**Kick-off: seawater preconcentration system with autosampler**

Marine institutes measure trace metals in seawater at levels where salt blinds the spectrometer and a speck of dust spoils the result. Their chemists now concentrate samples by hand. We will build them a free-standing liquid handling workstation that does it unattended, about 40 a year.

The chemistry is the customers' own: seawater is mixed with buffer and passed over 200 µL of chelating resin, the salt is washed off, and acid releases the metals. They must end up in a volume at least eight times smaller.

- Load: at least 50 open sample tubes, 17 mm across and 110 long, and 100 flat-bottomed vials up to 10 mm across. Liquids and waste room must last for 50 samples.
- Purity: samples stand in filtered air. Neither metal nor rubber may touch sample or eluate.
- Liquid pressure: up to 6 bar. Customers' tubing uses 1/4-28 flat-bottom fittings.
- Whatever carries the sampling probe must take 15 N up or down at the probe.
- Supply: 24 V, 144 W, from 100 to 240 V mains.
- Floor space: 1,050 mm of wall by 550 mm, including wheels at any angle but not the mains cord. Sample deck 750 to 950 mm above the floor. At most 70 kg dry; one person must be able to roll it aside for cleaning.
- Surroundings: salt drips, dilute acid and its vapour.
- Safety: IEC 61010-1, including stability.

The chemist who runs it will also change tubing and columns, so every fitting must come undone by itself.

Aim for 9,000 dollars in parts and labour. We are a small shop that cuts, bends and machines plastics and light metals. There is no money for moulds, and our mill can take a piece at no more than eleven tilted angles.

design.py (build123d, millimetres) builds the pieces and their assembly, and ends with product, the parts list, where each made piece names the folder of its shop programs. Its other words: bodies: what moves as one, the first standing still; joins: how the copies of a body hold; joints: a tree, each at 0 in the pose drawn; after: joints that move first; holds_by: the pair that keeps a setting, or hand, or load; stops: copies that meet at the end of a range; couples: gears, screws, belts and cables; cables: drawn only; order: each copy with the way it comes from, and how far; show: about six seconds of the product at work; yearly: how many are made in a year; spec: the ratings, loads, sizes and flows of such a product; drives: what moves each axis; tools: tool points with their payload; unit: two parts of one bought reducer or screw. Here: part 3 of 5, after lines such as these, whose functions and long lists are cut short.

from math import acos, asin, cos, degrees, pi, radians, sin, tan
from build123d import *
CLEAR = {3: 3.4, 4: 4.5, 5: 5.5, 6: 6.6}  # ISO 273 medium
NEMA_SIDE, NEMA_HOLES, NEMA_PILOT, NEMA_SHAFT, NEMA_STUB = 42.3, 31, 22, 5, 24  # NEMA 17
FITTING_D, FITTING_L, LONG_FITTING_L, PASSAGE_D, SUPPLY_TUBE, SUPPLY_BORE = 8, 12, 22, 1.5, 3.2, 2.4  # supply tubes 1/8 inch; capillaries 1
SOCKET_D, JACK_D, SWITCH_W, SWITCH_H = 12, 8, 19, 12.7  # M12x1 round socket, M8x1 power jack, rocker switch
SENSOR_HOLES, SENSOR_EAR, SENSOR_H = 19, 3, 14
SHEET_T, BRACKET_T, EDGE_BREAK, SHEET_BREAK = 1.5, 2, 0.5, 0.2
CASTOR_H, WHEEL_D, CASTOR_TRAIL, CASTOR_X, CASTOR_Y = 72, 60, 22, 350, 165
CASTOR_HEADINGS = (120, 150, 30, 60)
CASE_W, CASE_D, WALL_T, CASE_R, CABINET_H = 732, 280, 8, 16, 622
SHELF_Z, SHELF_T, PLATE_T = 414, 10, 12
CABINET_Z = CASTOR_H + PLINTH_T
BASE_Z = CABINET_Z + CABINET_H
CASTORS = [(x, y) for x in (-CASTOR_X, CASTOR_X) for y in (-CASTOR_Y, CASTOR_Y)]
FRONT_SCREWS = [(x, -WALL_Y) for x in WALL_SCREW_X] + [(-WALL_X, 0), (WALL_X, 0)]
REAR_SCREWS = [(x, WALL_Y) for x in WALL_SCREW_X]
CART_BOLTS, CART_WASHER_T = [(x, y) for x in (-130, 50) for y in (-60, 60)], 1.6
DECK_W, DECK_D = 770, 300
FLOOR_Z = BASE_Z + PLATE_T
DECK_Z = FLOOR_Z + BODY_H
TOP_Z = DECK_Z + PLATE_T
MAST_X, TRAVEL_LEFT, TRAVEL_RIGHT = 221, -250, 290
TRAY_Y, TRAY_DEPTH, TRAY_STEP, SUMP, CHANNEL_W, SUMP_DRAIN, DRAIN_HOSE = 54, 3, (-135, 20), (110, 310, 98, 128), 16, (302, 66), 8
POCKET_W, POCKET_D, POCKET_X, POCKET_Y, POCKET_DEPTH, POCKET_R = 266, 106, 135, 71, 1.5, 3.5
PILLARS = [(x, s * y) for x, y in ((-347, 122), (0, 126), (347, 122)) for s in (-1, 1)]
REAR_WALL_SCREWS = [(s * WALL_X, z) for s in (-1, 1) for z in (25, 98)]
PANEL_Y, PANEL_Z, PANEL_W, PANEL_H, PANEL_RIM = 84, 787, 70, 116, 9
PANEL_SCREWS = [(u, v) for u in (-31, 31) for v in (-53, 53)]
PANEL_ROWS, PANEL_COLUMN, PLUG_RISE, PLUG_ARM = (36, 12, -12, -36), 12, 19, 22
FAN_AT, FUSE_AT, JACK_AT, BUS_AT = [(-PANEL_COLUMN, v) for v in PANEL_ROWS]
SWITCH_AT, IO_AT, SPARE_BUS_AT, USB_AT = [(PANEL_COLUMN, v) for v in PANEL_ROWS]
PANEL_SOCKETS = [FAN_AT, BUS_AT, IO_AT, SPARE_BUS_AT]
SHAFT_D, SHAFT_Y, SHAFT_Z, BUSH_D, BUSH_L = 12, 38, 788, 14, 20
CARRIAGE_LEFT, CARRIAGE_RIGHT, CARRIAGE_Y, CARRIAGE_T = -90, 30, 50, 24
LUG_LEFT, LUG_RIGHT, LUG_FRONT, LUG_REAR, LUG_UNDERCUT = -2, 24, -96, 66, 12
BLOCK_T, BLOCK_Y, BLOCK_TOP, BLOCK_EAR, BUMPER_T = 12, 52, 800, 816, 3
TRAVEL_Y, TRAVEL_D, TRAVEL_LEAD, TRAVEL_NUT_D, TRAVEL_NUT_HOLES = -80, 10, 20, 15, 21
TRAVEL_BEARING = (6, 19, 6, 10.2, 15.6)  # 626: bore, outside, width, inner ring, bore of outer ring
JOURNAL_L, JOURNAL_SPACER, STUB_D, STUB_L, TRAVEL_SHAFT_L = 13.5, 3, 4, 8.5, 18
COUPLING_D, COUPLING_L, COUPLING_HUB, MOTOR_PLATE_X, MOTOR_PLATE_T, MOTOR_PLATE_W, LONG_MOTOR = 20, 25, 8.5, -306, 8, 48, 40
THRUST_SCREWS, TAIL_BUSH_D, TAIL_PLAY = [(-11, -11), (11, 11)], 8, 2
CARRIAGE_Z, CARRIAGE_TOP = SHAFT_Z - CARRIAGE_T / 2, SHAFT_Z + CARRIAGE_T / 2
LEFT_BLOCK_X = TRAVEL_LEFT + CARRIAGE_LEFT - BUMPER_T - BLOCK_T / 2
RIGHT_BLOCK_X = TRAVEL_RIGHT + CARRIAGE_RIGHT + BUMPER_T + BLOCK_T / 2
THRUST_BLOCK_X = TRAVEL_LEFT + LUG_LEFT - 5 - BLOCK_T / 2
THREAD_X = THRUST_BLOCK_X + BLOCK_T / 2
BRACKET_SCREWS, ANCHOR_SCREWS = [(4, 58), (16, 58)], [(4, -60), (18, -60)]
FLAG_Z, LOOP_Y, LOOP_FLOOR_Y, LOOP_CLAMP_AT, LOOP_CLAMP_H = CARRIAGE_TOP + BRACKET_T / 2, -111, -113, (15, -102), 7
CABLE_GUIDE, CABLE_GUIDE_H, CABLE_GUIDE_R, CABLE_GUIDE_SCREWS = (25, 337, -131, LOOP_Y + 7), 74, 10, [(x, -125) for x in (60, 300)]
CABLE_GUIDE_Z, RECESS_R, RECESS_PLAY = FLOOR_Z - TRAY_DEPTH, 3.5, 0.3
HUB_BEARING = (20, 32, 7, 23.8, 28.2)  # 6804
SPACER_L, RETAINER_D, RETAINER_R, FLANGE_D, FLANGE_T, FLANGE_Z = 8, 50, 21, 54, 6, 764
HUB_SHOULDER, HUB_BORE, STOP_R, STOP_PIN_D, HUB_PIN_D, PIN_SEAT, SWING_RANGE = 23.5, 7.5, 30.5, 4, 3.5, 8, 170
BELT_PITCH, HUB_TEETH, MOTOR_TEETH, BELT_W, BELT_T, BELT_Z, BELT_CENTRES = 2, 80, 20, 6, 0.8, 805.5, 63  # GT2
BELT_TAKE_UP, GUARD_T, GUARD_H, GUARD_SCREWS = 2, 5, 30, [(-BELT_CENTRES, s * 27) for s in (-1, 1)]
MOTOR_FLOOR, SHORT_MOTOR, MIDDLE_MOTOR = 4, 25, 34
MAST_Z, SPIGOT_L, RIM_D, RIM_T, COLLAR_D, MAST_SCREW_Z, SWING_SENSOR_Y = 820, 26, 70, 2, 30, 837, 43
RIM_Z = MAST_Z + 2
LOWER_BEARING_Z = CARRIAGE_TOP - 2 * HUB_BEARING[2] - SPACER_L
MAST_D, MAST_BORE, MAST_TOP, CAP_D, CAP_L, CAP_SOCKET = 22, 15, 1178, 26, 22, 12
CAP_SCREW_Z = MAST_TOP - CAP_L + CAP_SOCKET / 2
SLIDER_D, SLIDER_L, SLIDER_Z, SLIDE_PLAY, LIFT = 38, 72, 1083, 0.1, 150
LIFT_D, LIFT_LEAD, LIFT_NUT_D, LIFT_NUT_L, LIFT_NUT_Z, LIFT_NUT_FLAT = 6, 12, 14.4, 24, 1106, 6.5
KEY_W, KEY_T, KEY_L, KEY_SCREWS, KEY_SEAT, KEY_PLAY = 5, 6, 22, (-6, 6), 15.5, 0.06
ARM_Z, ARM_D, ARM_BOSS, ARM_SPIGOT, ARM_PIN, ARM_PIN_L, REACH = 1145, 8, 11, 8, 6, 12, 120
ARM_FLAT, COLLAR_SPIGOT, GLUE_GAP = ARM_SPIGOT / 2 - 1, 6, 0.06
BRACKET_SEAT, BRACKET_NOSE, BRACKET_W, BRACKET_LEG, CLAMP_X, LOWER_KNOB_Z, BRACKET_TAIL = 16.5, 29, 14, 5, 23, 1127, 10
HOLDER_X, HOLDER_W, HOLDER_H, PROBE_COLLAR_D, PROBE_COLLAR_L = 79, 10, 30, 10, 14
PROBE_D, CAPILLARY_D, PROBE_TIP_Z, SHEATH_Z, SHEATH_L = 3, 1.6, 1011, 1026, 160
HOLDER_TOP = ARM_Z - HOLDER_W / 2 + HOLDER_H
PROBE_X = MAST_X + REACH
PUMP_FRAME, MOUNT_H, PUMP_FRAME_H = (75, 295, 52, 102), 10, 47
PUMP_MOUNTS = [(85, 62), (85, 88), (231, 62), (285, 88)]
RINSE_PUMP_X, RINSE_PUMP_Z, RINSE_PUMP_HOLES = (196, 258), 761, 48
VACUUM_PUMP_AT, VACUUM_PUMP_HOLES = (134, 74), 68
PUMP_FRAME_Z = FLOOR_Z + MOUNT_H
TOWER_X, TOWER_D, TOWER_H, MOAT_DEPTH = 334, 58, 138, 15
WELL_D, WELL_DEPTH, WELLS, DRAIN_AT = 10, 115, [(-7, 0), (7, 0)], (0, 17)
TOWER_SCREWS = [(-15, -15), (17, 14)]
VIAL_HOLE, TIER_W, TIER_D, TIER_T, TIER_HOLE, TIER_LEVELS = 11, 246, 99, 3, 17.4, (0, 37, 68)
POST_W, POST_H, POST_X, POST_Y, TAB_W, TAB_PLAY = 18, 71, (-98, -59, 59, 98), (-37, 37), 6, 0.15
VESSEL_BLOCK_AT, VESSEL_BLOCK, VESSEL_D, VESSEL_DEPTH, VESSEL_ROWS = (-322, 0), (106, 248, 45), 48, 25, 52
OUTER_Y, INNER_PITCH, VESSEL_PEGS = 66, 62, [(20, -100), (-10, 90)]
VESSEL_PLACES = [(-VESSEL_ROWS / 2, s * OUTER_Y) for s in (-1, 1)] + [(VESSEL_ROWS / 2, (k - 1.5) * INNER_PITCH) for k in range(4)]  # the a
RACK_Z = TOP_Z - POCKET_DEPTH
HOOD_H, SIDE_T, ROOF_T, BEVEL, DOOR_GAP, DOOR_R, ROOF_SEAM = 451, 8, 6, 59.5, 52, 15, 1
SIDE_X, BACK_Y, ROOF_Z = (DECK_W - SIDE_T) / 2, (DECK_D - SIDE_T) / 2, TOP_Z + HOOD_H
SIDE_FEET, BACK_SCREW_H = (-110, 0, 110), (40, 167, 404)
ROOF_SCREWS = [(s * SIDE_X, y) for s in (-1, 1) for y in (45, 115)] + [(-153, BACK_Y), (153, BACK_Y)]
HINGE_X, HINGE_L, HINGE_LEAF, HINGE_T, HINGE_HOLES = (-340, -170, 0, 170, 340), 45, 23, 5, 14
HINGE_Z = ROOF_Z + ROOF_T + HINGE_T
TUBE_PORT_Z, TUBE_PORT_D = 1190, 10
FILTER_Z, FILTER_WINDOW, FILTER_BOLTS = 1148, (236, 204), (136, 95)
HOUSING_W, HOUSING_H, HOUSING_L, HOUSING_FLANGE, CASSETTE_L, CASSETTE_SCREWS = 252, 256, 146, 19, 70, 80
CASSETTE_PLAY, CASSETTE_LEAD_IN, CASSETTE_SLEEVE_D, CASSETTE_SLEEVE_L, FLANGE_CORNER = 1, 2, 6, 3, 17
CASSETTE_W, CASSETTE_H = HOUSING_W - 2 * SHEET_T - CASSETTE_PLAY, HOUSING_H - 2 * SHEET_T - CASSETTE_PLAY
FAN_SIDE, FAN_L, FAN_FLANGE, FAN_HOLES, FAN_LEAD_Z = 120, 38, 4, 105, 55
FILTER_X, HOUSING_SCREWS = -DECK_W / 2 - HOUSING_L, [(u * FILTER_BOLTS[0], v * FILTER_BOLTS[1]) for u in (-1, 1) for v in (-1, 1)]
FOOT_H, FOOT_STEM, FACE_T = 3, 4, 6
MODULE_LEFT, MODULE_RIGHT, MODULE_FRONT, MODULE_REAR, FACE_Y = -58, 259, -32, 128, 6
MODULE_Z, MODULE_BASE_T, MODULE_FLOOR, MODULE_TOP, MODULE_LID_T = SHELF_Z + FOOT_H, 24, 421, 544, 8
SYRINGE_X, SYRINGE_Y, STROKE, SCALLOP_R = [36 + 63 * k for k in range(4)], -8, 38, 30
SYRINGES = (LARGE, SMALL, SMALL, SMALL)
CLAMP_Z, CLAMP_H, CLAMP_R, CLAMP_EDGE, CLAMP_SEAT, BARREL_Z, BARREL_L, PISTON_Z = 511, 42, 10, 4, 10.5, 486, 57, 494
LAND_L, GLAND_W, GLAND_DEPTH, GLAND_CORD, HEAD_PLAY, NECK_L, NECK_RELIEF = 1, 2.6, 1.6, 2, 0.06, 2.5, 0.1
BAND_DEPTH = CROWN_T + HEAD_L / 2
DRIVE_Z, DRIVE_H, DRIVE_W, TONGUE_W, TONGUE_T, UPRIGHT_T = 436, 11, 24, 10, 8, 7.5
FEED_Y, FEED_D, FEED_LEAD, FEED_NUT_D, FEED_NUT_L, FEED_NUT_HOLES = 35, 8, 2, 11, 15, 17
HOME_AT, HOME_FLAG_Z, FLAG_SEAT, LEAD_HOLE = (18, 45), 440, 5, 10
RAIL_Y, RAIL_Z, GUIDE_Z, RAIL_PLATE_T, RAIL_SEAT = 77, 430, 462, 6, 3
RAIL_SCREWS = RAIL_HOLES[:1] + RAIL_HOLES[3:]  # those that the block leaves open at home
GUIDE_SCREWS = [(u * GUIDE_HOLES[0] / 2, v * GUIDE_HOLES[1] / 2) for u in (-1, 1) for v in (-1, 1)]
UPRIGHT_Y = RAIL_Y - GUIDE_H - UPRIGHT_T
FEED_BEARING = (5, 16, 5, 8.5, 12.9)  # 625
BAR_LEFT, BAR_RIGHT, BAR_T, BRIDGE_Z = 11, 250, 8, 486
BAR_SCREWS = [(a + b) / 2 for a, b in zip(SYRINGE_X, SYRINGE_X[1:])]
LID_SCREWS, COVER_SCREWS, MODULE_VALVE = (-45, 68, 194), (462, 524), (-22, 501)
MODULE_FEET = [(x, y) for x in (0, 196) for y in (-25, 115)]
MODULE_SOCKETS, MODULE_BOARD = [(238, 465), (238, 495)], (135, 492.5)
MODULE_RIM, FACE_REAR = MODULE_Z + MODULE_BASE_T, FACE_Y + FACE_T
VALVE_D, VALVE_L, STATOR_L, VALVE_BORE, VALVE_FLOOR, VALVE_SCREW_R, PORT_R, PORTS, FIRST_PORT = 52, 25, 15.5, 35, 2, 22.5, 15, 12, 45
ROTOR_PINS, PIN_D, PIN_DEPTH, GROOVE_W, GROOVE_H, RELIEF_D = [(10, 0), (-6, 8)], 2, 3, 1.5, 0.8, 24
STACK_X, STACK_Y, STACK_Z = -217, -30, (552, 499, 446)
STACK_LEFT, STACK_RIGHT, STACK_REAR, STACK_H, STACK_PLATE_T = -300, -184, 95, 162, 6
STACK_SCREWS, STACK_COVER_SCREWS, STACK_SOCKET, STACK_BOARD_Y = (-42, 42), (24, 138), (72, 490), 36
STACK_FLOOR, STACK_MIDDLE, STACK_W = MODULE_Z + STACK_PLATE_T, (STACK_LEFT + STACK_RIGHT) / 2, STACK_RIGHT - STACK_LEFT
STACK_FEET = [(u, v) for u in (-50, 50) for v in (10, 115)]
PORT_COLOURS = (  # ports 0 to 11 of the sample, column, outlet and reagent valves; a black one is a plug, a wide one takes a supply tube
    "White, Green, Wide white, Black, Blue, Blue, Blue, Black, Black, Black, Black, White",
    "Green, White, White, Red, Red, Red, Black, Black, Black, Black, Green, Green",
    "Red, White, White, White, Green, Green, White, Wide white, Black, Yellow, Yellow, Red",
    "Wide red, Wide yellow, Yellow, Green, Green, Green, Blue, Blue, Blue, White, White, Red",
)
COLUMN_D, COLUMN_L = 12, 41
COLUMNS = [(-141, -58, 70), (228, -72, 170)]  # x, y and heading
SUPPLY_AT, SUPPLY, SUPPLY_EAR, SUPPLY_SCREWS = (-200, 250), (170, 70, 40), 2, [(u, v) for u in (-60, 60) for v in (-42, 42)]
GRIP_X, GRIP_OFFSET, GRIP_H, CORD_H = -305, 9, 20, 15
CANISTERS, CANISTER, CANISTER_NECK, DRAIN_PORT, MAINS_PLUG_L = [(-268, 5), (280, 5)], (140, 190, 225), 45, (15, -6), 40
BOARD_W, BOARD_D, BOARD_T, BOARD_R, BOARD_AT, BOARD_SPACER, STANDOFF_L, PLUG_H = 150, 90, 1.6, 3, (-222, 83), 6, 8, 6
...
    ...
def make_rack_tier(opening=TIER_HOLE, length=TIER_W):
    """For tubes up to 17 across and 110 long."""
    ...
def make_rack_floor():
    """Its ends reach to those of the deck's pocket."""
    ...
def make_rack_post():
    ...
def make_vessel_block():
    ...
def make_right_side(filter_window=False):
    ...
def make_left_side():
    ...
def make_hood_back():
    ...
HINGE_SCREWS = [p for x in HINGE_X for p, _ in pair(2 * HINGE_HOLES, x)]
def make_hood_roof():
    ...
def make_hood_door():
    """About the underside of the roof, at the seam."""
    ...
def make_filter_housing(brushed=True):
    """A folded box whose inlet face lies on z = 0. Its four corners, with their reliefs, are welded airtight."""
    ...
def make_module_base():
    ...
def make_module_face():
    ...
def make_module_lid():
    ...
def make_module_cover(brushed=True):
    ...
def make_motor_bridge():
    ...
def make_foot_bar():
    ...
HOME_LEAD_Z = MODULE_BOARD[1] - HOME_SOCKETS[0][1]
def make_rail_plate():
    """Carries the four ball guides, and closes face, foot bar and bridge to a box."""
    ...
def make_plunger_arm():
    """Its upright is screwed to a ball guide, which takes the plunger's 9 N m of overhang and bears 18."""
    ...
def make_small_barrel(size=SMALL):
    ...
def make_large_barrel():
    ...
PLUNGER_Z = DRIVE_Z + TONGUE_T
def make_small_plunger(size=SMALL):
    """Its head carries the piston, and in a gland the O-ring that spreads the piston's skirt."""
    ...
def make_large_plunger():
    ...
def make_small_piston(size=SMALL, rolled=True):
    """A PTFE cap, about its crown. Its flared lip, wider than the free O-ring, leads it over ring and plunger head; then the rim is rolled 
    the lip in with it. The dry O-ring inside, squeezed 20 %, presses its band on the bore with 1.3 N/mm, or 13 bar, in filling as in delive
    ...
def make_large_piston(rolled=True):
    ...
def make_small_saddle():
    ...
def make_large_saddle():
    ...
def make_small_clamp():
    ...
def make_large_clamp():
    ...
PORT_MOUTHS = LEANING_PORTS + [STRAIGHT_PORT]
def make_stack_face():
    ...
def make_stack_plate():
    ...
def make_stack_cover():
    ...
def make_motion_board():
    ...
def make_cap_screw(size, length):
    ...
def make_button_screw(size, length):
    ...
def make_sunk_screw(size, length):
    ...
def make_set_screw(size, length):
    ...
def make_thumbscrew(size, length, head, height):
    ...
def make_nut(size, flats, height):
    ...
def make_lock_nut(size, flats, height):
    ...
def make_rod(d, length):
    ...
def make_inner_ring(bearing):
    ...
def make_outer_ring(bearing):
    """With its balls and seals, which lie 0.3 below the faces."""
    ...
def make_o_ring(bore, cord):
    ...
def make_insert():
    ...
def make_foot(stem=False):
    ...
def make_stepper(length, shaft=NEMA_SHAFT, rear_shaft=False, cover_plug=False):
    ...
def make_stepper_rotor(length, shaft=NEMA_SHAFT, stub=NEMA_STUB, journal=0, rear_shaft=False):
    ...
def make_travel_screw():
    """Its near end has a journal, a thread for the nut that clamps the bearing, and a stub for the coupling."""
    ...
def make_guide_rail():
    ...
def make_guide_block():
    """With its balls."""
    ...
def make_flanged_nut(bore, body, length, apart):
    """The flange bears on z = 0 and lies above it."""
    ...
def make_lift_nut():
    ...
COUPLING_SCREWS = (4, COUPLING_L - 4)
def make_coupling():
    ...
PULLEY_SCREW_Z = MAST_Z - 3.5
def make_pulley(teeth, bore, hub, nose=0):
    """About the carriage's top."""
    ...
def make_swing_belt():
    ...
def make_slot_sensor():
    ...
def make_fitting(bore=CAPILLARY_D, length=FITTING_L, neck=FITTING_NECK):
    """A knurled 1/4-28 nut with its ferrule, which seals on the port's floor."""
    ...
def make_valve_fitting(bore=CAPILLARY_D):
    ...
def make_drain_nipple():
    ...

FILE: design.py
def make_bottle(d, height, neck, wall=1.5, turns=0):
    r, n, shoulder = d / 2, neck / 2, height - neck / 5 - (d - neck) / 2 - 6
    with BuildPart() as part:
        revolve(profile((0, 0), (r, 0, d / 10), (r, shoulder, d / 8), (n, shoulder + r - n), (n, height), (n - wall, height), (n - wall, shoulder + r - n - wall / 2),
                        (r - wall, shoulder - wall / 2, d / 8), (r - wall, wall, d / 10), (0, wall)), Axis.Z)
        for z in [height - 3 - 3.5 * k for k in range(turns)]:  # the neck's thread, as rings
            revolve(profile((n, z - 1), (n + 1.2, z - 0.3), (n + 1.2, z + 0.3), (n, z + 1)), Axis.Z)
    return part.part


def make_bottle_cap(neck, height, hole=0):
    """Its roof lies on z = 0, on the bottle's mouth."""
    r = neck / 2
    with BuildPart() as part:
        revolve(profile((0, 0), (r, 0), (r, 2 - height), (r + 3, 2 - height), (r + 3, 2, 2), (0, 2)), Axis.Z)
        if hole:
            holes(level(ORIGIN, 2), UP, hole, 2)
    return part.part


def make_spare_cap():
    with BuildPart() as part:
        with BuildSketch():
            Circle(32)
            with PolarLocations(32, 12):
                Circle(1.8)
        extrude(amount=24)
        boss(level(ORIGIN, 0), UP, 70, 4)
        holes(level(ORIGIN, 0), DOWN, 60, 21)
    return part.part


def make_canister():
    width, depth, height = CANISTER
    with BuildPart() as part:
        extrude(panel(-width / 2, width / 2, -depth / 2, depth / 2, 25), height)
        fillet(part.faces().sort_by(Axis.Z)[-1].edges(), 20)
        boss([(0, CANISTER_NECK, height)], UP, 54, 22)
        extrude(panel(2 - width / 2, width / 2 - 2, 2 - depth / 2, depth / 2 - 2, 23, on=Plane.XY.offset(2)), height - 22, mode=CUT)
        extrude(panel(20 - width / 2, width / 2 - 20, 20 - depth / 2, depth / 2 - 20, 5, on=Plane.XY.offset(2)), height - 4, mode=CUT)
        holes([(0, CANISTER_NECK, height + 22)], UP, 20, 30)
        holes([(DRAIN_PORT[0], CANISTER_NECK + DRAIN_PORT[1], height + 22)], UP, DRAIN_HOSE + 0.5, 30)
    return part.part


def make_castor_stem():
    with BuildPart() as part:
        boss(level(ORIGIN, 0), UP, 10, 10)
        with BuildSketch():
            RegularPolygon(7, 6, major_radius=False)
        extrude(amount=-4)
        boss(level(ORIGIN, 0), DOWN, 10, 30)
    return part.part


AXLE_DROP = CASTOR_H - WHEEL_D / 2


def make_castor_body(pedal=False):
    r = WHEEL_D / 2
    with BuildPart() as part:
        boss([(CASTOR_TRAIL, 23, -AXLE_DROP)], FRONT, WHEEL_D + 7, 46)
        extrude(outline((-50, -CASTOR_H - r), (70, -CASTOR_H - r), (70, 4 - AXLE_DROP), (-50, -AXLE_DROP - 14), on=Plane.XZ), 23, both=True, mode=CUT)
        holes([(CASTOR_TRAIL, 23, -AXLE_DROP)], BACK, WHEEL_D + 2, 46)
        boss([(CASTOR_TRAIL, -7, -AXLE_DROP)], BACK, WHEEL_D - 8, 14)
        block(0, CASTOR_TRAIL + 8, -7, 7, -AXLE_DROP, r + 2 - AXLE_DROP)
        boss(level(ORIGIN, -4), DOWN, 14, 36)
        boss(level(ORIGIN, -4), DOWN, 22, 12)
        holes(level(ORIGIN, 0), UP, 10.1, 30.5)
        holes([(CASTOR_TRAIL, 23, -AXLE_DROP)], BACK, 8.1, 46)
        if pedal:
            block(CASTOR_TRAIL + 20, CASTOR_TRAIL + 48, -7, 7, 16 - AXLE_DROP, 21 - AXLE_DROP)
    return part.part


def make_castor_wheels():
    r = WHEEL_D / 2
    with BuildPart() as part:
        revolve(profile((0, -22), (r - 7, -22), (r - 6, -24), (r, -24, 3), (r, -8, 2), (8, -8), (8, -7.1), (4, -7.1), (4, 7.1), (8, 7.1), (8, 8), (r, 8, 2), (r, 24, 3), (r - 6, 24), (r - 7, 22), (0, 22)), Axis.Z)
    return part.part


def make_hinge_leaf(fixed):
    """About the pin, which lies along x; the fixed leaf carries the pin."""
    x, t, s = HINGE_L / 2, HINGE_T, 1 if fixed else -1
    with BuildPart() as part:
        extrude(panel(-x, x, s * (t + 0.3), s * HINGE_LEAF, 0, 4), t, dir=DOWN)
        for start, length in ((-x, x - 8), (8, x - 8)) if fixed else ((-7.9, 15.8),):
            boss([(start, 0, 0)], RIGHT, 2 * t, length)
            block(start, start + length, min(0, s * 2 * t), max(0, s * 2 * t), -t, 0)
        if fixed:
            boss([(-x, 0, 0)], RIGHT, 4, HINGE_L)
        else:
            holes([(x, 0, 0)], RIGHT, 4.1, HINGE_L)
        sunk(level(pair(2 * HINGE_HOLES, 0, s * HINGE_HOLES), 0), UP, 4, t)
    return part.part


def make_grommet(hole, wall, bore):
    r = hole / 2
    with BuildPart() as part:
        revolve(profile((bore / 2, 1.5), (r + 2, 1.5), (r + 2, 0), (r, 0), (r, -wall), (r + 0.6, -wall), (r, -wall - 2), (bore / 2, -wall - 2)), Axis.Z)
    return part.part


def make_filter_cassette():
    x, y, (width, height) = CASSETTE_W / 2, CASSETTE_H / 2, FILTER_WINDOW
    crests = [(height * (k / 50 - 0.5), 3 + 10 * (k % 2)) for k in range(51)]
    with BuildPart() as part:
        block(-x, x, -y, y, -CASSETTE_L, 0)
        chamfer(part.edges().group_by(Axis.Z)[0], CASSETTE_LEAD_IN)
        extrude(outline(*[(v, -depth) for v, depth in crests], (height / 2, 0), (-height / 2, 0), on=Plane.YZ), width / 2, both=True, mode=CUT)
        block(-width / 2, width / 2, -height / 2, height / 2, -CASSETTE_L, 6 - CASSETTE_L, CUT)
        for way in (FRONT, BACK):
            holes([(s * CASSETTE_SCREWS, way[1] * y, -CASSETTE_L / 2) for s in (-1, 1)], way, 4, 11)
    return part.part


def make_fan_frame():
    with BuildPart() as part:
        for z in (0, FAN_L - FAN_FLANGE):
            extrude(panel(-FAN_SIDE / 2, FAN_SIDE / 2, -FAN_SIDE / 2, FAN_SIDE / 2, 6, on=Plane.XY.offset(z)), FAN_FLANGE)
        boss(level(ORIGIN, 0), UP, FAN_SIDE - 0.4, FAN_L)
        holes(level(ORIGIN, 0), DOWN, FAN_SIDE - 4, FAN_L)
        block(-FAN_SIDE / 2, FAN_SIDE / 2, -2, 2, FAN_L - 4, FAN_L)
        block(-2, 2, -FAN_SIDE / 2, FAN_SIDE / 2, FAN_L - 4, FAN_L)
        boss(level(ORIGIN, FAN_L), DOWN, 44, 4)
        boss(level(ORIGIN, FAN_L), DOWN, 36, FAN_L - 8)
        holes(level(square(FAN_HOLES), 0), DOWN, CLEAR[4], FAN_L)
    return part.part


def make_fan_impeller():
    with BuildPart() as part:
        boss(level(ORIGIN, 4), UP, 44, FAN_L - 9)
        for k in range(7):
            with Locations(Rot(0, 0, 360 * k / 7) * Pos(38, 0, FAN_L / 2 - 1) * Rot(45, 0, 0)):
                Box(36, 26, 1.5)
        holes(level(ORIGIN, FAN_L), UP, 36.1, FAN_L - 7.9)
    return part.part


def make_rinse_pump():
    """The head lies above z = 0, the motor below; two tube ports point along y."""
    with BuildPart() as part:
        with BuildSketch():
            SlotCenterToCenter(RINSE_PUMP_HOLES, 9)
            Circle(19)
        extrude(amount=3)
        boss(level(ORIGIN, 0), UP, 36, 22)
        boss(level(ORIGIN, 0), DOWN, 28, 42)
        boss([(s * 8, 10, 12) for s in (-1, 1)], BACK, 6, 18)
        holes([(s * 8, 28, 12) for s in (-1, 1)], BACK, SUPPLY_TUBE, 6)
        holes(level(pair(RINSE_PUMP_HOLES), 0), DOWN, CLEAR[3], 3)
    return part.part


def make_vacuum_pump():
    with BuildPart() as part:
        block(-VACUUM_PUMP_HOLES / 2 - 5, VACUUM_PUMP_HOLES / 2 + 5, -9, 9, 0, 3)
        extrude(panel(0, 28, -15, 15, 3), 35)
        boss([(0, 0, 17)], LEFT, 28, 28)
        for x, tube in ((8, CAPILLARY_D), (20, SUPPLY_TUBE)):
            boss([(x, 6, 35)], UP, 6, 7)
            holes([(x, 6, 42)], UP, tube, 6)
        holes(level(pair(VACUUM_PUMP_HOLES), 0), DOWN, CLEAR[3], 3)
    return part.part


def make_rubber_mount():
    return make_ring(4, 12, MOUNT_H)


def make_socket(behind, proud, mouth):
    """A round panel part: its flange bears on z = 0, its thread points down."""
    with BuildPart() as part:
        boss(level(ORIGIN, 0), UP, SOCKET_D + 4, 2)
        boss(level(ORIGIN, -10), UP, SOCKET_D, 10 + proud)
        boss(level(ORIGIN, 0), DOWN, SOCKET_D - 1.5, behind)
        if mouth:
            holes(level(ORIGIN, proud), UP, mouth, proud + 2)
    return part.part


def make_power_jack():
    with BuildPart() as part:
        revolve(profile((0, -13), (3.25, -13), (3.25, -8), (JACK_D / 2, -8), (JACK_D / 2, 0), (5, 0), (5, 2), (2.85, 2), (2.85, -9), (1, -9), (1, 1), (0, 1)), Axis.Z)
    return part.part


def make_round_plug():
    """An angled plug as it sits on its socket; the cable leaves along x."""
    with BuildPart() as part:
        boss(level(ORIGIN, 2), UP, SOCKET_D + 3, 12)
        boss(level(ORIGIN, 2), UP, SOCKET_D, PLUG_RISE + 4)
        boss(level(ORIGIN, PLUG_RISE), RIGHT, 9, PLUG_ARM)
        holes(level(ORIGIN, 2), DOWN, SOCKET_D, 8.5)
    return part.part


def make_blanking_cap():
    """Keeps acid mist out of a spare socket."""
    with BuildPart() as part:
        boss(level(ORIGIN, 2), UP, SOCKET_D + 3, 10)
        holes(level(ORIGIN, 2), DOWN, SOCKET_D, 8.5)
    return part.part


def make_power_plug():
    with BuildPart() as part:
        boss(level(ORIGIN, 2), DOWN, 5.5, 9.5)
        boss(level(ORIGIN, 2), UP, 10, PLUG_RISE + 4)
        boss(level(ORIGIN, PLUG_RISE), RIGHT, 8, PLUG_ARM)
        holes(level(ORIGIN, -7.5), DOWN, 2, 9.5)
    return part.part


def make_rocker_switch():
    with BuildPart() as part:
        block(-10.5, 10.5, -7.5, 7.5, 0, 2)
        block(-SWITCH_W / 2, SWITCH_W / 2, -SWITCH_H / 2, SWITCH_H / 2, -11, 0)
        block(-4, 4, -2.4, 2.4, -17, -11)
        extrude(outline((-8, 2), (8, 2), (8, 5), (-8, 3), on=Plane.XZ), 5, both=True)
        extrude(outline((-10.1, -BRACKET_T), (10.1, -BRACKET_T), (SWITCH_W / 2, -7), (-SWITCH_W / 2, -7), on=Plane.XZ), 2, both=True)
    return part.part


def make_power_supply():
    """In its bracket, which lies on z = 0."""
    length, width, height = SUPPLY
    with BuildPart() as part:
        extrude(panel(-length / 2, length / 2, -width / 2, width / 2, 5), height)
        extrude(panel(15 - length / 2, length / 2 - 15, -width / 2 - 14, width / 2 + 14, 4), SUPPLY_EAR)
        holes(level(SUPPLY_SCREWS, 0), DOWN, CLEAR[4], SUPPLY_EAR)
    return part.part


def make_cord_grip():
    with BuildPart() as part:
        extrude(panel(-6, 6, -6, GRIP_OFFSET + 6, 3), GRIP_H)
        holes([(6, GRIP_OFFSET, CORD_H)], RIGHT, 5, 12)
        block(-6, 6, -6, GRIP_OFFSET, CORD_H - 0.5, CORD_H + 0.5, CUT)
        holes(level(ORIGIN, 0), DOWN, CLEAR[4], GRIP_H)
    return part.part


def make_loop_clamp():
    y = LOOP_FLOOR_Y - LOOP_CLAMP_AT[1]
    with BuildPart() as part:
        extrude(panel(-5, 5, y - 10, 5, 2), LOOP_CLAMP_H)
        block(-5, 5, y - 8, y + 5.5, 0, 4.5, CUT)
        holes(level(ORIGIN, 0), DOWN, CLEAR[3], LOOP_CLAMP_H)
    return part.part


def make_mains_plug():  # EN 50075
    with BuildPart() as part:
        extrude(outline((-17.6, 0), (-11, -7), (11, -7), (17.6, 0), (11, 7), (-11, 7)), -MAINS_PLUG_L)
        boss(level(pair(19), 0), UP, 4, 19)
    return part.part


# ---- Places
def placed(piece, places):
    return [place * piece for place in places]


def each(points, way=UP, across=None):
    return [facing(p, way, across) for p in points]


def on(places, points, way=UP):
    """The same points on each of several places."""
    return [place * facing(p, way) for place in places for p in points]


CASTOR_PLACES = [Pos(x, y, CASTOR_H) * Rot(0, 0, a) for (x, y), a in zip(CASTORS, CASTOR_HEADINGS)]
MAST, SWING_MOTOR = Pos(MAST_X, 0, 0), Pos(MAST_X - BELT_CENTRES, 0, 0)
SWING_CASE = SWING_MOTOR * Pos(0, 0, CARRIAGE_TOP - MOTOR_FLOOR) * Rot(0, 0, 180)
MAINS_PLUG = facing((-230, 250, 7), RIGHT)
SUPPLY_PLACE, GRIP = each(upright([SUPPLY_AT, (GRIP_X, SUPPLY_AT[1] + GRIP_OFFSET)], CASE_D / 2), BACK)
TRAVEL_MOTOR = facing((MOTOR_PLATE_X, TRAVEL_Y, SHAFT_Z), RIGHT, FRONT)
COUPLING = facing((MOTOR_PLATE_X + MOTOR_PLATE_T + 2, TRAVEL_Y, SHAFT_Z), RIGHT)
TRAVEL_NUT = facing((MAST_X + LUG_RIGHT, TRAVEL_Y, SHAFT_Z), RIGHT)
THRUST_SEAT, THRUST_FACE = (facing((THREAD_X, TRAVEL_Y, SHAFT_Z), way) for way in (LEFT, RIGHT))
HUB_BEARINGS = each([(MAST_X, 0, LOWER_BEARING_Z), (MAST_X, 0, CARRIAGE_TOP - HUB_BEARING[2])])
LIFT_MOTOR = MAST * Pos(0, 0, FLANGE_Z) * Rot(0, 0, 180)
SENSORS = [facing((LEFT_BLOCK_X, BLOCK_Y, FLAG_Z), BACK, UP), facing((MAST_X, SWING_SENSOR_Y, RIM_Z), FRONT, UP)] + each([(x + HOME_AT[0], HOME_AT[1], MODULE_FLOOR + BAR_T) for x in SYRINGE_X], UP, BACK)
PANEL = facing((-CASE_W / 2, PANEL_Y, PANEL_Z), LEFT, FRONT)
ROUND_SOCKETS = on([PANEL], level(PANEL_SOCKETS, BRACKET_T)) + each(upright(MODULE_SOCKETS, MODULE_REAR), BACK) + [facing((STACK_RIGHT, *STACK_SOCKET), RIGHT)]
PLUGS = [place * Rot(0, 0, 180) for place in ROUND_SOCKETS[:2] + ROUND_SOCKETS[4:6]] + ROUND_SOCKETS[6:]
POWER_PLUG = PANEL * Pos(*JACK_AT, BRACKET_T) * Rot(0, 0, 180)
RINSE_PUMPS = [facing((x, PUMP_FRAME[3], RINSE_PUMP_Z), BACK, LEFT) for x in RINSE_PUMP_X]
VACUUM_PUMP = Pos(*VACUUM_PUMP_AT, PUMP_FRAME_Z + BRACKET_T)
PUMP_EARS = on(RINSE_PUMPS, level(pair(RINSE_PUMP_HOLES), 0)) + on([VACUUM_PUMP], level(pair(VACUUM_PUMP_HOLES), 0))
BOARDS = [Pos(*BOARD_AT, FLOOR_Z + BOARD_SPACER), facing((MODULE_BOARD[0], MODULE_REAR - STANDOFF_L, MODULE_BOARD[1]), FRONT, LEFT),
          facing((STACK_LEFT + STANDOFF_L, STACK_BOARD_Y, STACK_FLOOR + STACK_H / 2), RIGHT, UP)]
TOWER, TIERED_RACK = Pos(TOWER_X, 0, TOP_Z), Pos(-POCKET_X, POCKET_Y, RACK_Z)
VESSEL_PLACE = Pos(*VESSEL_BLOCK_AT, TOP_Z)
VESSELS = on([VESSEL_PLACE], level(VESSEL_PLACES[:3:2], VESSEL_BLOCK[2] - VESSEL_DEPTH))
FILTER = facing((FILTER_X, 0, FILTER_Z), RIGHT)
CASSETTE = FILTER * Pos(0, -CASSETTE_PLAY / 2, HOUSING_L)
CASSETTE_FEET, CASSETTE_SLEEVES = (on([CASSETTE], [(s * CASSETTE_SCREWS, way[1] * CASSETTE_H / 2, -CASSETTE_L / 2) for s in (-1, 1)], way) for way in (FRONT, BACK))
HINGES = each([(x, 0, HINGE_Z) for x in HINGE_X])
DRIVES = [Pos(x, 0, 0) for x in SYRINGE_X]
FEED_MOTORS = each([(x, FEED_Y, BRIDGE_Z + BAR_T) for x in SYRINGE_X], DOWN, LEFT)
FEED_NUTS = each([(x, FEED_Y, DRIVE_Z) for x in SYRINGE_X], DOWN)
FEED_BEARINGS = each([(x, FEED_Y, MODULE_FLOOR + BAR_T) for x in SYRINGE_X], DOWN)
BARRELS, PLUNGERS, PISTONS, GLANDS = (each([(x, SYRINGE_Y, z) for x in SYRINGE_X]) for z in (BARREL_Z, PLUNGER_Z, PISTON_Z, PISTON_Z - BAND_DEPTH))
SADDLES, CLAMPS = (each([(x, SYRINGE_Y, CLAMP_Z) for x in SYRINGE_X], way) for way in (BACK, FRONT))
VALVES = each([(STACK_X, STACK_Y, z) for z in STACK_Z] + [(MODULE_VALVE[0], FACE_Y, MODULE_VALVE[1])], FRONT)
GEARMOTORS = [place * Pos(0, 0, -FACE_T) * Rot(0, 0, 90 if k < 3 else 0) for k, place in enumerate(VALVES)]
VALVE_PORTS = [[place * Pos(0, 0, VALVE_L) * mouth for mouth in PORT_MOUTHS] for place in VALVES]
COLOURED = {colour: [place for row, colours in zip(VALVE_PORTS, PORT_COLOURS) for place, c in zip(row, colours.split(", ")) if c == colour]
            for colour in ("Red", "Yellow", "Green", "Blue", "White", "Wide yellow", "Wide red", "Wide white", "Black")}
COLUMN_PLACES = [Pos(x, y, SHELF_Z + COLUMN_D / 2) * Rot(0, 0, a) * Rot(0, 90, 0) for x, y, a in COLUMNS]
COLUMN_ENDS = [place * facing((0, 0, way[2] * COLUMN_L / 2), way) for place in COLUMN_PLACES for way in (UP, DOWN)]
STACK = Pos(STACK_MIDDLE, STACK_Y, STACK_FLOOR)

if __name__ == "__main__":
    cap_3x6, cap_3x8, cap_3x10, cap_3x12 = (make_cap_screw(3, length) for length in (6, 8, 10, 12))
    button_3x6, button_4x16 = make_button_screw(3, 6), make_button_screw(4, 16)
    sunk_3x10, set_4x6, lock_nut_3, nut_4 = make_sunk_screw(3, 10), make_set_screw(4, 6), make_lock_nut(3, 5.5, 4), make_nut(4, 7, 3.2)
    fitting, wide_fitting = make_fitting(), make_fitting(SUPPLY_TUBE)
    valve_fitting, wide_valve_fitting = make_valve_fitting(), make_valve_fitting(SUPPLY_TUBE)
    assembly = Compound(children=[
        # Cart
        Pos(0, 0, CABINET_Z) * make_cabinet_shell(),  # Cabinet shell-1
        Pos(0, 0, CABINET_Z) * make_cabinet_back(),  # Cabinet back-1
        Pos(0, 0, SHELF_Z - SHELF_T) * make_shelf(),  # Shelf-1
        Pos(0, 0, BASE_Z - SHELF_T) * make_cabinet_top(),  # Cabinet top-1
        Pos(0, 0, CASTOR_H) * make_plinth(),  # Plinth-1
        *placed(make_castor_bar(), [Pos(0, 0, CASTOR_H) * Rot(0, 0, a) for a in (180, 0)]),  # Castor bar
        *placed(make_sunk_screw(4, 30), each(level(FRONT_SCREWS + REAR_SCREWS, CASTOR_H), DOWN)),  # Plinth screw
        *placed(make_castor_stem(), CASTOR_PLACES),  # Castor stem
        *placed(make_castor_body(pedal=True), CASTOR_PLACES[:2]),  # Braked castor body
        *placed(make_castor_body(), CASTOR_PLACES[2:]),  # Castor body
        *placed(make_castor_wheels(), on(CASTOR_PLACES, [(CASTOR_TRAIL, 0, -AXLE_DROP)], BACK)),  # Castor wheels
        *placed(make_ring(6.4, 18, CART_WASHER_T), each(level(CART_BOLTS, BASE_Z - SHELF_T), DOWN)),  # Cart washer
        *placed(make_cap_screw(6, 20), each(level(CART_BOLTS, BASE_Z - SHELF_T - CART_WASHER_T), DOWN)),  # Cart bolt
        # Autosampler body
        Pos(0, 0, BASE_Z) * make_base_plate(),  # Base plate-1
        Pos(0, 0, FLOOR_Z) * make_body_wall(),  # Body wall-1
        Pos(0, 0, FLOOR_Z) * make_rear_wall(),  # Rear wall-1
        Pos(0, 0, DECK_Z) * make_deck(),  # Deck-1
        *placed(make_deck_pillar(), each(level(PILLARS, FLOOR_Z))),  # Deck pillar
        *placed(make_insert(), each(level(PILLARS, DECK_Z), DOWN)),  # Deck insert
        *placed(make_sunk_screw(4, 20), each(level(BLOCK_SCREWS + SCREW_BLOCK_SCREWS + MOTOR_PLATE_SCREWS + FRONT_SCREWS + PILLARS, BASE_Z), DOWN)),  # Base screw
        *placed(button_4x16, each([(x, CASE_D / 2, FLOOR_Z + z) for x, z in REAR_WALL_SCREWS], BACK)),  # Rear wall screw
        PANEL * make_connector_plate(),  # Connector plate-1
        *placed(make_button_screw(3, 8), on([PANEL], level(PANEL_SCREWS, BRACKET_T))),  # Panel screw
        PANEL * Pos(*SWITCH_AT, BRACKET_T) * make_rocker_switch(),  # Main switch-1
        PANEL * Pos(*FUSE_AT, BRACKET_T) * make_socket(24, 8, 0),  # Fuse holder-1
        PANEL * Pos(*JACK_AT, BRACKET_T) * make_power_jack(),  # Power jack-1
        PANEL * Pos(*USB_AT, BRACKET_T) * make_socket(22, 4, 9),  # USB socket-1
        *placed(make_socket(16, 10, 8), ROUND_SOCKETS),  # Round socket
        *placed(make_round_plug(), PLUGS),  # Round plug
        *placed(make_blanking_cap(), ROUND_SOCKETS[2:4]),  # Blanking cap
        POWER_PLUG * make_power_plug(),  # Power plug-1
        *placed(make_nut(SOCKET_D, 18, 6), on([PANEL], level(PANEL_SOCKETS + [FUSE_AT, USB_AT], 0), DOWN) + on(ROUND_SOCKETS[4:], [(0, 0, -SHEET_T)], DOWN)),  # Socket nut
        PANEL * facing((*JACK_AT, 0), DOWN) * make_nut(JACK_D, 13, 4),  # Jack nut-1
        *placed(make_motion_board(), BOARDS),  # Motion board
        *placed(make_ring(3.2, 6, BOARD_SPACER), each(level(BOARD_FEET, FLOOR_Z))),  # Board spacer
        *placed(make_cap_screw(3, 16), on(BOARDS[:1], level(BOARD_HOLES, BOARD_T))),  # Spacer screw
        *placed(make_ring(3, 4.2, STANDOFF_L), on(BOARDS[1:], level(BOARD_HOLES, -STANDOFF_L))),  # Board standoff
        *placed(cap_3x6, on(BOARDS[1:], level(BOARD_HOLES, BOARD_T))),  # Board screw
        Pos(0, 0, FLOOR_Z) * make_drip_shield(),  # Drip shield-1
        *placed(button_3x6, each(level(SHIELD_SCREWS, FLOOR_Z + SHEET_T))),  # Shield screw
        facing((*SUMP_DRAIN, BASE_Z), DOWN) * make_drain_nipple(),  # Drain nipple-1
        Pos(0, 0, PUMP_FRAME_Z) * make_pump_frame(),  # Pump frame-1
        *placed(make_rubber_mount(), each(level(PUMP_MOUNTS, FLOOR_Z))),  # Rubber mount
        *placed(make_sunk_screw(4, 16), each(level(PUMP_MOUNTS, BASE_Z), DOWN)),  # Mount screw
        *placed(make_button_screw(4, 6), each(level(PUMP_MOUNTS, PUMP_FRAME_Z + BRACKET_T))),  # Frame screw
        *placed(make_rinse_pump(), RINSE_PUMPS),  # Rinse pump
        VACUUM_PUMP * make_vacuum_pump(),  # Vacuum pump-1
        *placed(cap_3x10, on(PUMP_EARS, level(ORIGIN, 3))),  # Pump screw
        *placed(lock_nut_3, on(PUMP_EARS, level(ORIGIN, -BRACKET_T), DOWN)),  # Pump nut
        # Travel axis
        *placed(make_shaft_block(), each([(LEFT_BLOCK_X, 0, FLOOR_Z), (RIGHT_BLOCK_X, 0, FLOOR_Z)])),  # Shaft block
        *placed(make_foot(), [facing((LEFT_BLOCK_X + BLOCK_T / 2, 0, SHAFT_Z), LEFT), facing((RIGHT_BLOCK_X - BLOCK_T / 2, 0, SHAFT_Z), RIGHT)]),  # Bumper
        *placed(make_rod(SHAFT_D - 0.01, RIGHT_BLOCK_X - LEFT_BLOCK_X + BLOCK_T), each([(LEFT_BLOCK_X - BLOCK_T / 2, s * SHAFT_Y, SHAFT_Z) for s in (-1, 1)], RIGHT)),  # Guide shaft
        *placed(set_4x6, each([(LEFT_BLOCK_X, s * (SHAFT_Y - 1), BLOCK_TOP) for s in (-1, 1)])),  # Shaft set screw
        Pos(THRUST_BLOCK_X, TRAVEL_Y, FLOOR_Z) * make_thrust_block(),  # Thrust block-1
        THRUST_SEAT * make_outer_ring(TRAVEL_BEARING),  # Travel bearing outer-1
        THRUST_SEAT * make_inner_ring(TRAVEL_BEARING),  # Travel bearing inner-1

        THRUST_SEAT * Pos(0, 0, TRAVEL_BEARING[2]) * make_ring(6.2, 9, JOURNAL_SPACER),  # Journal spacer-1
        THRUST_SEAT * Pos(0, 0, TRAVEL_BEARING[2] + JOURNAL_SPACER) * make_nut(6, 10, 3),  # Journal nut-1
        THRUST_FACE * make_thrust_cover(),  # Thrust cover-1
        *placed(button_3x6, on([THRUST_FACE], level(THRUST_SCREWS, SHEET_T))),  # Thrust cover screw
        Pos(RIGHT_BLOCK_X, TRAVEL_Y, FLOOR_Z) * make_tail_block(),  # Tail block-1
        facing((RIGHT_BLOCK_X + BLOCK_T / 2, TRAVEL_Y, SHAFT_Z), LEFT) * make_ring(TRAVEL_BEARING[0] + 0.05, TAIL_BUSH_D, 10),  # Tail bush-1
        THRUST_FACE * make_travel_screw(),  # Travel screw-1
        TRAVEL_NUT * make_flanged_nut(TRAVEL_D, TRAVEL_NUT_D, 25, TRAVEL_NUT_HOLES),  # Travel nut-1
        *placed(cap_3x10, on([TRAVEL_NUT], level(pair(TRAVEL_NUT_HOLES), 3.5)) + on(FEED_NUTS, level(pair(FEED_NUT_HOLES), 3.5))),  # Nut screw
        Pos(MOTOR_PLATE_X, TRAVEL_Y, FLOOR_Z) * make_motor_plate(),  # Motor plate-1
        TRAVEL_MOTOR * make_stepper(LONG_MOTOR),  # Travel motor-1
        TRAVEL_MOTOR * make_stepper_rotor(LONG_MOTOR, stub=TRAVEL_SHAFT_L),  # Travel rotor-1
        *placed(cap_3x12, on([TRAVEL_MOTOR], level(square(NEMA_HOLES), MOTOR_PLATE_T)) + on(FEED_MOTORS, level(square(NEMA_HOLES), BAR_T))),  # Motor screw
        COUPLING * make_coupling(),  # Coupling-1
        *placed(set_4x6, on([COUPLING], [(0, d / 2 + 6, z) for d, z in zip((NEMA_SHAFT, STUB_D), COUPLING_SCREWS)], BACK)),  # Coupling set screw
        MAST * Pos(0, 0, CARRIAGE_Z) * make_carriage(),  # Carriage-1
        *placed(make_ring(SHAFT_D + 0.05, BUSH_D, BUSH_L), [facing((MAST_X + x, s * SHAFT_Y, SHAFT_Z), way) for x, way in ((CARRIAGE_LEFT, RIGHT), (CARRIAGE_RIGHT, LEFT)) for s in (-1, 1)]),  # Guide bush
        MAST * Pos(0, 0, CARRIAGE_TOP) * make_sensor_bracket(),  # Sensor bracket-1
        MAST * Pos(0, 0, CARRIAGE_TOP) * make_cable_anchor(),  # Cable anchor-1
        *placed(button_3x6, on([MAST], level(BRACKET_SCREWS + ANCHOR_SCREWS, CARRIAGE_TOP + BRACKET_T))),  # Bracket screw
        Pos(*LOOP_CLAMP_AT, FLOOR_Z) * make_loop_clamp(),  # Loop clamp-1
        Pos(*LOOP_CLAMP_AT, FLOOR_Z + LOOP_CLAMP_H) * cap_3x12,  # Loop clamp screw-1
        Pos(0, 0, CABLE_GUIDE_Z) * make_cable_guide(),  # Cable guide-1
        *placed(button_3x6, each(level(CABLE_GUIDE_SCREWS, CABLE_GUIDE_Z + SHEET_T))),  # Cable guide screw
        *placed(make_slot_sensor(), SENSORS),  # Home sensor
        *placed(cap_3x6, on(SENSORS[:1] + SENSORS[2:], level(pair(SENSOR_HOLES), SENSOR_EAR))),  # Sensor screw
        *placed(cap_3x10, on(SENSORS[1:2], level(pair(SENSOR_HOLES), SENSOR_EAR))),  # Swing sensor screw
        *placed(lock_nut_3, on(SENSORS[1:2], level(pair(SENSOR_HOLES), -BRACKET_T), DOWN)),  # Swing sensor nut
        # Swing axis
        *placed(make_outer_ring(HUB_BEARING), HUB_BEARINGS),  # Hub bearing outer
        *placed(make_inner_ring(HUB_BEARING), HUB_BEARINGS),  # Hub bearing inner
        HUB_BEARINGS[0] * Pos(0, 0, HUB_BEARING[2]) * make_outer_spacer(),  # Outer spacer-1
        HUB_BEARINGS[0] * Pos(0, 0, HUB_BEARING[2]) * make_inner_spacer(),  # Inner spacer-1
        MAST * Pos(0, 0, CARRIAGE_TOP) * make_bearing_retainer(),  # Bearing retainer-1
        *placed(button_3x6, on([MAST], level(around(RETAINER_R, 3), CARRIAGE_TOP + SHEET_T))),  # Retainer screw
        MAST * Pos(0, 0, FLANGE_Z) * make_hub(),  # Hub-1
        facing((MAST_X + FLANGE_D / 2 - PIN_SEAT, 0, FLANGE_Z + FLANGE_T / 2), RIGHT) * make_rod(HUB_PIN_D, 14),  # Hub pin-1
        Pos(MAST_X - STOP_R, 0, FLANGE_Z + 1) * make_rod(STOP_PIN_D, 20),  # Stop pin-1
        MAST * Pos(0, 0, CARRIAGE_TOP) * make_pulley(HUB_TEETH, HUB_BEARING[0], 32, HUB_SHOULDER),  # Hub pulley-1
        SWING_MOTOR * Pos(0, 0, CARRIAGE_TOP) * make_pulley(MOTOR_TEETH, NEMA_SHAFT, 16),  # Motor pulley-1
        *placed(set_4x6, each([(MAST_X, -HUB_BEARING[0] / 2 - 6, PULLEY_SCREW_Z), (MAST_X - BELT_CENTRES, -NEMA_SHAFT / 2 - 6, PULLEY_SCREW_Z)], FRONT)),  # Pulley set screw
        MAST * Pos(0, 0, BELT_Z) * make_swing_belt(),  # Swing belt-1
        SWING_CASE * make_stepper(LONG_MOTOR),  # Swing motor-1
        SWING_MOTOR * Pos(0, 0, CARRIAGE_TOP - MOTOR_FLOOR) * make_stepper_rotor(LONG_MOTOR),  # Swing rotor-1
        *placed(cap_3x8, on([SWING_MOTOR], level(square(NEMA_HOLES), CARRIAGE_TOP))),  # Swing motor screw
        MAST * Pos(0, 0, CARRIAGE_TOP) * make_belt_guard(),  # Belt guard-1
        *placed(make_cap_screw(3, 35), on([MAST], level(GUARD_SCREWS, CARRIAGE_TOP + GUARD_H))),  # Guard screw
        # Lift axis, arm and probe
        LIFT_MOTOR * make_stepper(SHORT_MOTOR, LIFT_D, cover_plug=True),  # Lift motor-1
        LIFT_MOTOR * make_stepper_rotor(SHORT_MOTOR, LIFT_D, MAST_TOP - 5 - FLANGE_Z),  # Lift screw-1
        *placed(cap_3x10, on([LIFT_MOTOR], level(square(NEMA_HOLES), FLANGE_T))),  # Lift motor screw
        MAST * Pos(0, 0, LIFT_NUT_Z) * make_lift_nut(),  # Lift nut-1
        MAST * Pos(0, 0, MAST_Z) * make_mast(),  # Mast-1
        MAST * Pos(0, 0, MAST_Z) * make_mast_collar(),  # Mast collar-1
        *placed(cap_3x10, [facing((MAST_X + way[0] * (COLLAR_D / 2 - 1), 0, MAST_SCREW_Z), way) for way in (LEFT, RIGHT)]),  # Mast screw
        MAST * Pos(0, 0, MAST_TOP - CAP_L) * make_mast_cap(),  # Mast cap-1
        facing((MAST_X, CAP_D / 2, CAP_SCREW_Z), BACK) * make_set_screw(3, 5),  # Cap screw-1
        facing((MAST_X - LIFT_NUT_FLAT, 0, LIFT_NUT_Z), LEFT, UP) * make_drive_key(),  # Drive key-1
        MAST * Pos(0, 0, SLIDER_Z) * make_slider(),  # Slider-1
        *placed(cap_3x12, each([(MAST_X - KEY_SEAT, 0, LIFT_NUT_Z + v) for v in KEY_SCREWS], LEFT)),  # Key screw
        MAST * Pos(0, 0, ARM_Z) * make_arm_bracket(),  # Arm bracket-1
        facing((MAST_X + BRACKET_SEAT + BRACKET_LEG, 0, LOWER_KNOB_Z), RIGHT) * make_thumbscrew(4, 10, 9, 6),  # Bracket thumbscrew-1
        facing((MAST_X, 0, ARM_Z), RIGHT) * make_arm(),  # Arm-1
        Pos(MAST_X + CLAMP_X, 0, ARM_Z + ARM_FLAT + 10) * make_thumbscrew(4, 10, 9, 9),  # Arm thumbscrew-1
        MAST * Pos(0, 0, ARM_Z) * make_probe_holder(),  # Probe holder-1
        Pos(PROBE_X, 0, HOLDER_TOP) * make_probe_collar(),  # Probe collar-1
        facing((PROBE_X - PROBE_D / 2 - 6, 0, HOLDER_TOP + PROBE_COLLAR_L / 2), LEFT) * make_thumbscrew(3, 6, 8, 5),  # Probe thumbscrew-1
        Pos(PROBE_X, 0, SHEATH_Z) * make_probe_sheath(),  # Probe sheath-1
        Pos(PROBE_X, 0, PROBE_TIP_Z) * make_probe_jacket(),  # Probe jacket-1
        # Deck furniture
        TOWER * make_rinse_tower(),  # Rinse tower-1
        *placed(make_cap_screw(4, 20), on([TOWER], level(TOWER_SCREWS, -PLATE_T), DOWN)),  # Tower screw
        *placed(make_fitting(SUPPLY_TUBE, LONG_FITTING_L), on([TOWER], level(WELLS + [DRAIN_AT], 0), DOWN)),  # Well fitting
        *placed(make_low_rack(), each([(POCKET_X, s * POCKET_Y, RACK_Z) for s in (-1, 1)])),  # Low rack
        TIERED_RACK * Pos(0, 0, TIER_LEVELS[0]) * make_rack_floor(),  # Rack floor-1
        *placed(make_rack_tier(), on([TIERED_RACK], [(0, 0, z) for z in TIER_LEVELS[1:]])),  # Rack tier
        *placed(make_rack_post(), [TIERED_RACK * facing((x, way[1] * TIER_D / 2, 0), way, (-way[1], 0, 0)) for way in (FRONT, BACK) for x in POST_X]
                + [TIERED_RACK * facing((way[0] * TIER_W / 2, y, 0), way, (0, way[0], 0)) for way in (LEFT, RIGHT) for y in POST_Y]),  # Rack post
        VESSEL_PLACE * make_vessel_block(),  # Vessel block-1
        *placed(make_cap_screw(4, 10), on([VESSEL_PLACE], level(VESSEL_PEGS, 0), DOWN)),  # Vessel peg
        VESSELS[0] * make_bottle(VESSEL_D, 84, 40, 1, turns=3),  # Sample bottle-1
        VESSELS[1] * make_bottle(32, 52, 28, 1, turns=2),  # Standard bottle-1
        # Hood
        Pos(-SIDE_X, 0, TOP_Z) * make_left_side(),  # Left side-1
        Pos(SIDE_X, 0, TOP_Z) * make_right_side(),  # Right side-1
        Pos(0, 0, TOP_Z) * make_hood_back(),  # Hood back-1
        Pos(0, 0, ROOF_Z) * make_hood_roof(),  # Hood roof-1
        Pos(0, 0, ROOF_Z) * make_hood_door(),  # Hood door-1
        *placed(make_button_screw(4, 20), each([(s * SIDE_X, y, DECK_Z) for s in (-1, 1) for y in SIDE_FEET], DOWN)),  # Side screw
        *placed(button_4x16, each([(s * SIDE_X, DECK_D / 2, TOP_Z + h) for s in (-1, 1) for h in BACK_SCREW_H], BACK) + each(level(ROOF_SCREWS, ROOF_Z + ROOF_T))),  # Hood screw
        *placed(make_hinge_leaf(True), HINGES),  # Roof leaf
        *placed(make_hinge_leaf(False), HINGES),  # Door leaf
        *placed(make_sunk_screw(4, 16), each([(x, s * HINGE_HOLES, HINGE_Z) for s in (1, -1) for x in HINGE_SCREWS])),  # Hinge screw
        *placed(nut_4, each([(x, s * HINGE_HOLES, ROOF_Z) for s in (1, -1) for x in HINGE_SCREWS], DOWN)),  # Hinge nut
        facing((0, DECK_D / 2 - SIDE_T, TUBE_PORT_Z), FRONT) * make_grommet(TUBE_PORT_D, SIDE_T, 5),  # Tube grommet-1
        FILTER * make_filter_housing(),  # Filter housing-1
        CASSETTE * make_filter_cassette(),  # Filter cassette-1
        FILTER * Pos(0, 0, SHEET_T) * make_fan_frame(),  # Fan frame-1
        FILTER * Pos(0, 0, SHEET_T) * make_fan_impeller(),  # Fan impeller-1
        FILTER * facing((CASSETTE_SCREWS, -HOUSING_H / 2, FAN_LEAD_Z), FRONT) * make_grommet(8, SHEET_T, 4.5),  # Fan grommet-1
        *placed(make_button_screw(4, 12), on([FILTER], level(square(FAN_HOLES), 0), DOWN)),  # Fan screw
        *placed(make_lock_nut(4, 7, 5), on([FILTER], level(square(FAN_HOLES), SHEET_T + FAN_FLANGE))),  # Fan nut
        *placed(make_ring(4.2, CASSETTE_SLEEVE_D, CASSETTE_SLEEVE_L), CASSETTE_SLEEVES),  # Cassette sleeve
        *placed(make_button_screw(4, 10), on(CASSETTE_FEET, level(ORIGIN, SHEET_T)) + on(CASSETTE_SLEEVES, level(ORIGIN, CASSETTE_SLEEVE_L))),  # Cassette screw
        *placed(make_button_screw(4, 14), on([FILTER], level(HOUSING_SCREWS, HOUSING_L - SHEET_T), DOWN)),  # Housing screw
        *placed(nut_4, on([FILTER], level(HOUSING_SCREWS, HOUSING_L + SIDE_T))),  # Housing nut
        # Syringe module
        Pos(0, 0, MODULE_Z) * make_module_base(),  # Module base-1
        Pos(0, 0, MODULE_Z) * make_module_face(),  # Module face-1
        Pos(0, 0, MODULE_TOP) * make_module_lid(),  # Module lid-1
        Pos(0, 0, MODULE_RIM) * make_module_cover(),  # Module cover-1
        *placed(make_foot(stem=True), each(level(MODULE_FEET, MODULE_Z)) + on([STACK], level(STACK_FEET, -STACK_PLATE_T))),  # Rubber foot
        *placed(sunk_3x10, each([(x, FACE_Y + FACE_T / 2, MODULE_Z) for x in SYRINGE_X], DOWN)),  # Module base screw
        *placed(make_sunk_screw(3, 16), each([(x, FACE_Y + FACE_T / 2, MODULE_TOP + MODULE_LID_T) for x in LID_SCREWS])),  # Lid screw
        *placed(button_3x6, [facing((x, FACE_Y + FACE_T / 2, z), way) for x, way in ((MODULE_LEFT, LEFT), (MODULE_RIGHT, RIGHT)) for z in COVER_SCREWS]
                + [STACK * facing((way[0] * STACK_W / 2, FACE_T / 2, z), way) for way in (LEFT, RIGHT) for z in STACK_COVER_SCREWS]),  # Cover screw
        Pos(0, 0, BRIDGE_Z) * make_motor_bridge(),  # Motor bridge-1
        Pos(0, 0, MODULE_FLOOR) * make_foot_bar(),  # Foot bar-1
        Pos(0, 0, MODULE_FLOOR) * make_rail_plate(),  # Rail plate-1
        *placed(make_grommet(LEAD_HOLE, RAIL_PLATE_T, 8), on(DRIVES, [(HOME_AT[0], RAIL_Y + RAIL_PLATE_T, HOME_LEAD_Z)], BACK)),  # Lead grommet
        *placed(make_sunk_screw(3, 12), [facing((x, y, z + BAR_T / 2), way) for y, way in ((FACE_Y, FRONT), (RAIL_Y + RAIL_PLATE_T, BACK)) for x in BAR_SCREWS for z in (MODULE_FLOOR, BRIDGE_Z)]),  # Bar screw
        *placed(make_stepper(LONG_MOTOR, FEED_D, rear_shaft=True), FEED_MOTORS),  # Syringe motor
        *placed(make_stepper_rotor(LONG_MOTOR, FEED_D, BRIDGE_Z - MODULE_FLOOR, FEED_BEARING[0], rear_shaft=True), FEED_MOTORS),  # Syringe screw
        *placed(make_flanged_nut(FEED_D, FEED_NUT_D, FEED_NUT_L, FEED_NUT_HOLES), FEED_NUTS),  # Syringe nut
        *placed(make_outer_ring(FEED_BEARING), FEED_BEARINGS),  # Syringe bearing outer
        *placed(make_inner_ring(FEED_BEARING), FEED_BEARINGS),  # Syringe bearing inner
        *placed(make_guide_rail(), on(DRIVES, [(0, RAIL_Y, RAIL_Z)])),  # Guide rail
        *placed(cap_3x8, on(DRIVES, [(0, RAIL_Y - RAIL_SEAT, RAIL_Z + z) for z in RAIL_SCREWS], FRONT)),  # Rail screw
        *placed(make_guide_block(), on(DRIVES, [(0, RAIL_Y, GUIDE_Z)])),  # Guide block
        *placed(make_plunger_arm(), on(DRIVES, [(0, 0, DRIVE_Z)])),  # Plunger arm
        *placed(make_button_screw(3, 10), on(DRIVES, [(u, UPRIGHT_Y, GUIDE_Z + v) for u, v in GUIDE_SCREWS], FRONT)),  # Guide screw
        *placed(make_rod(PIN_D, 14), on(DRIVES, [(DRIVE_W / 2 - FLAG_SEAT, HOME_AT[1], HOME_FLAG_Z)], RIGHT)),  # Flag pin
        *placed(make_button_screw(4, 16), on(DRIVES, [(0, SYRINGE_Y, DRIVE_Z)], DOWN)),  # Plunger screw
        PLUNGERS[0] * make_large_plunger(),  # Large plunger-1
        *placed(make_small_plunger(), PLUNGERS[1:]),  # Small plunger
        GLANDS[0] * make_o_ring(15.5, GLAND_CORD),  # Large piston ring-1
        *placed(make_o_ring(5.5, GLAND_CORD), GLANDS[1:]),  # Small piston ring
        PISTONS[0] * make_large_piston(),  # Large piston-1
        *placed(make_small_piston(), PISTONS[1:]),  # Small piston
        BARRELS[0] * make_large_barrel(),  # Large barrel-1
        *placed(make_small_barrel(), BARRELS[1:]),  # Small barrel
        SADDLES[0] * make_large_saddle(),  # Large saddle-1
        *placed(make_small_saddle(), SADDLES[1:]),  # Small saddle
        CLAMPS[0] * make_large_clamp(),  # Large clamp-1
        *placed(make_small_clamp(), CLAMPS[1:]),  # Small clamp
        *placed(make_cap_screw(3, 30), [place * Pos(u, v, CLAMP_SEAT) for place, size in zip(CLAMPS, SYRINGES) for u, v in size["screws"]]),  # Clamp screw
        BARRELS[0] * Pos(0, 0, BARREL_L) * wide_fitting,  # Large syringe fitting-1
        *placed(fitting, on(BARRELS[1:], [(0, 0, BARREL_L)])),  # Small syringe fitting
        # Valves
        STACK * make_stack_face(),  # Stack face-1
        STACK * make_stack_cover(),  # Stack cover-1
        *placed(make_stack_plate(), on([STACK], [(0, 0, -STACK_PLATE_T), (0, 0, STACK_H)])),  # Stack plate
        *placed(make_button_screw(3, 12), [STACK * facing((u, FACE_T / 2, z), way) for z, way in ((-STACK_PLATE_T, DOWN), (STACK_H + STACK_PLATE_T, UP)) for u in STACK_SCREWS]),  # Stack screw
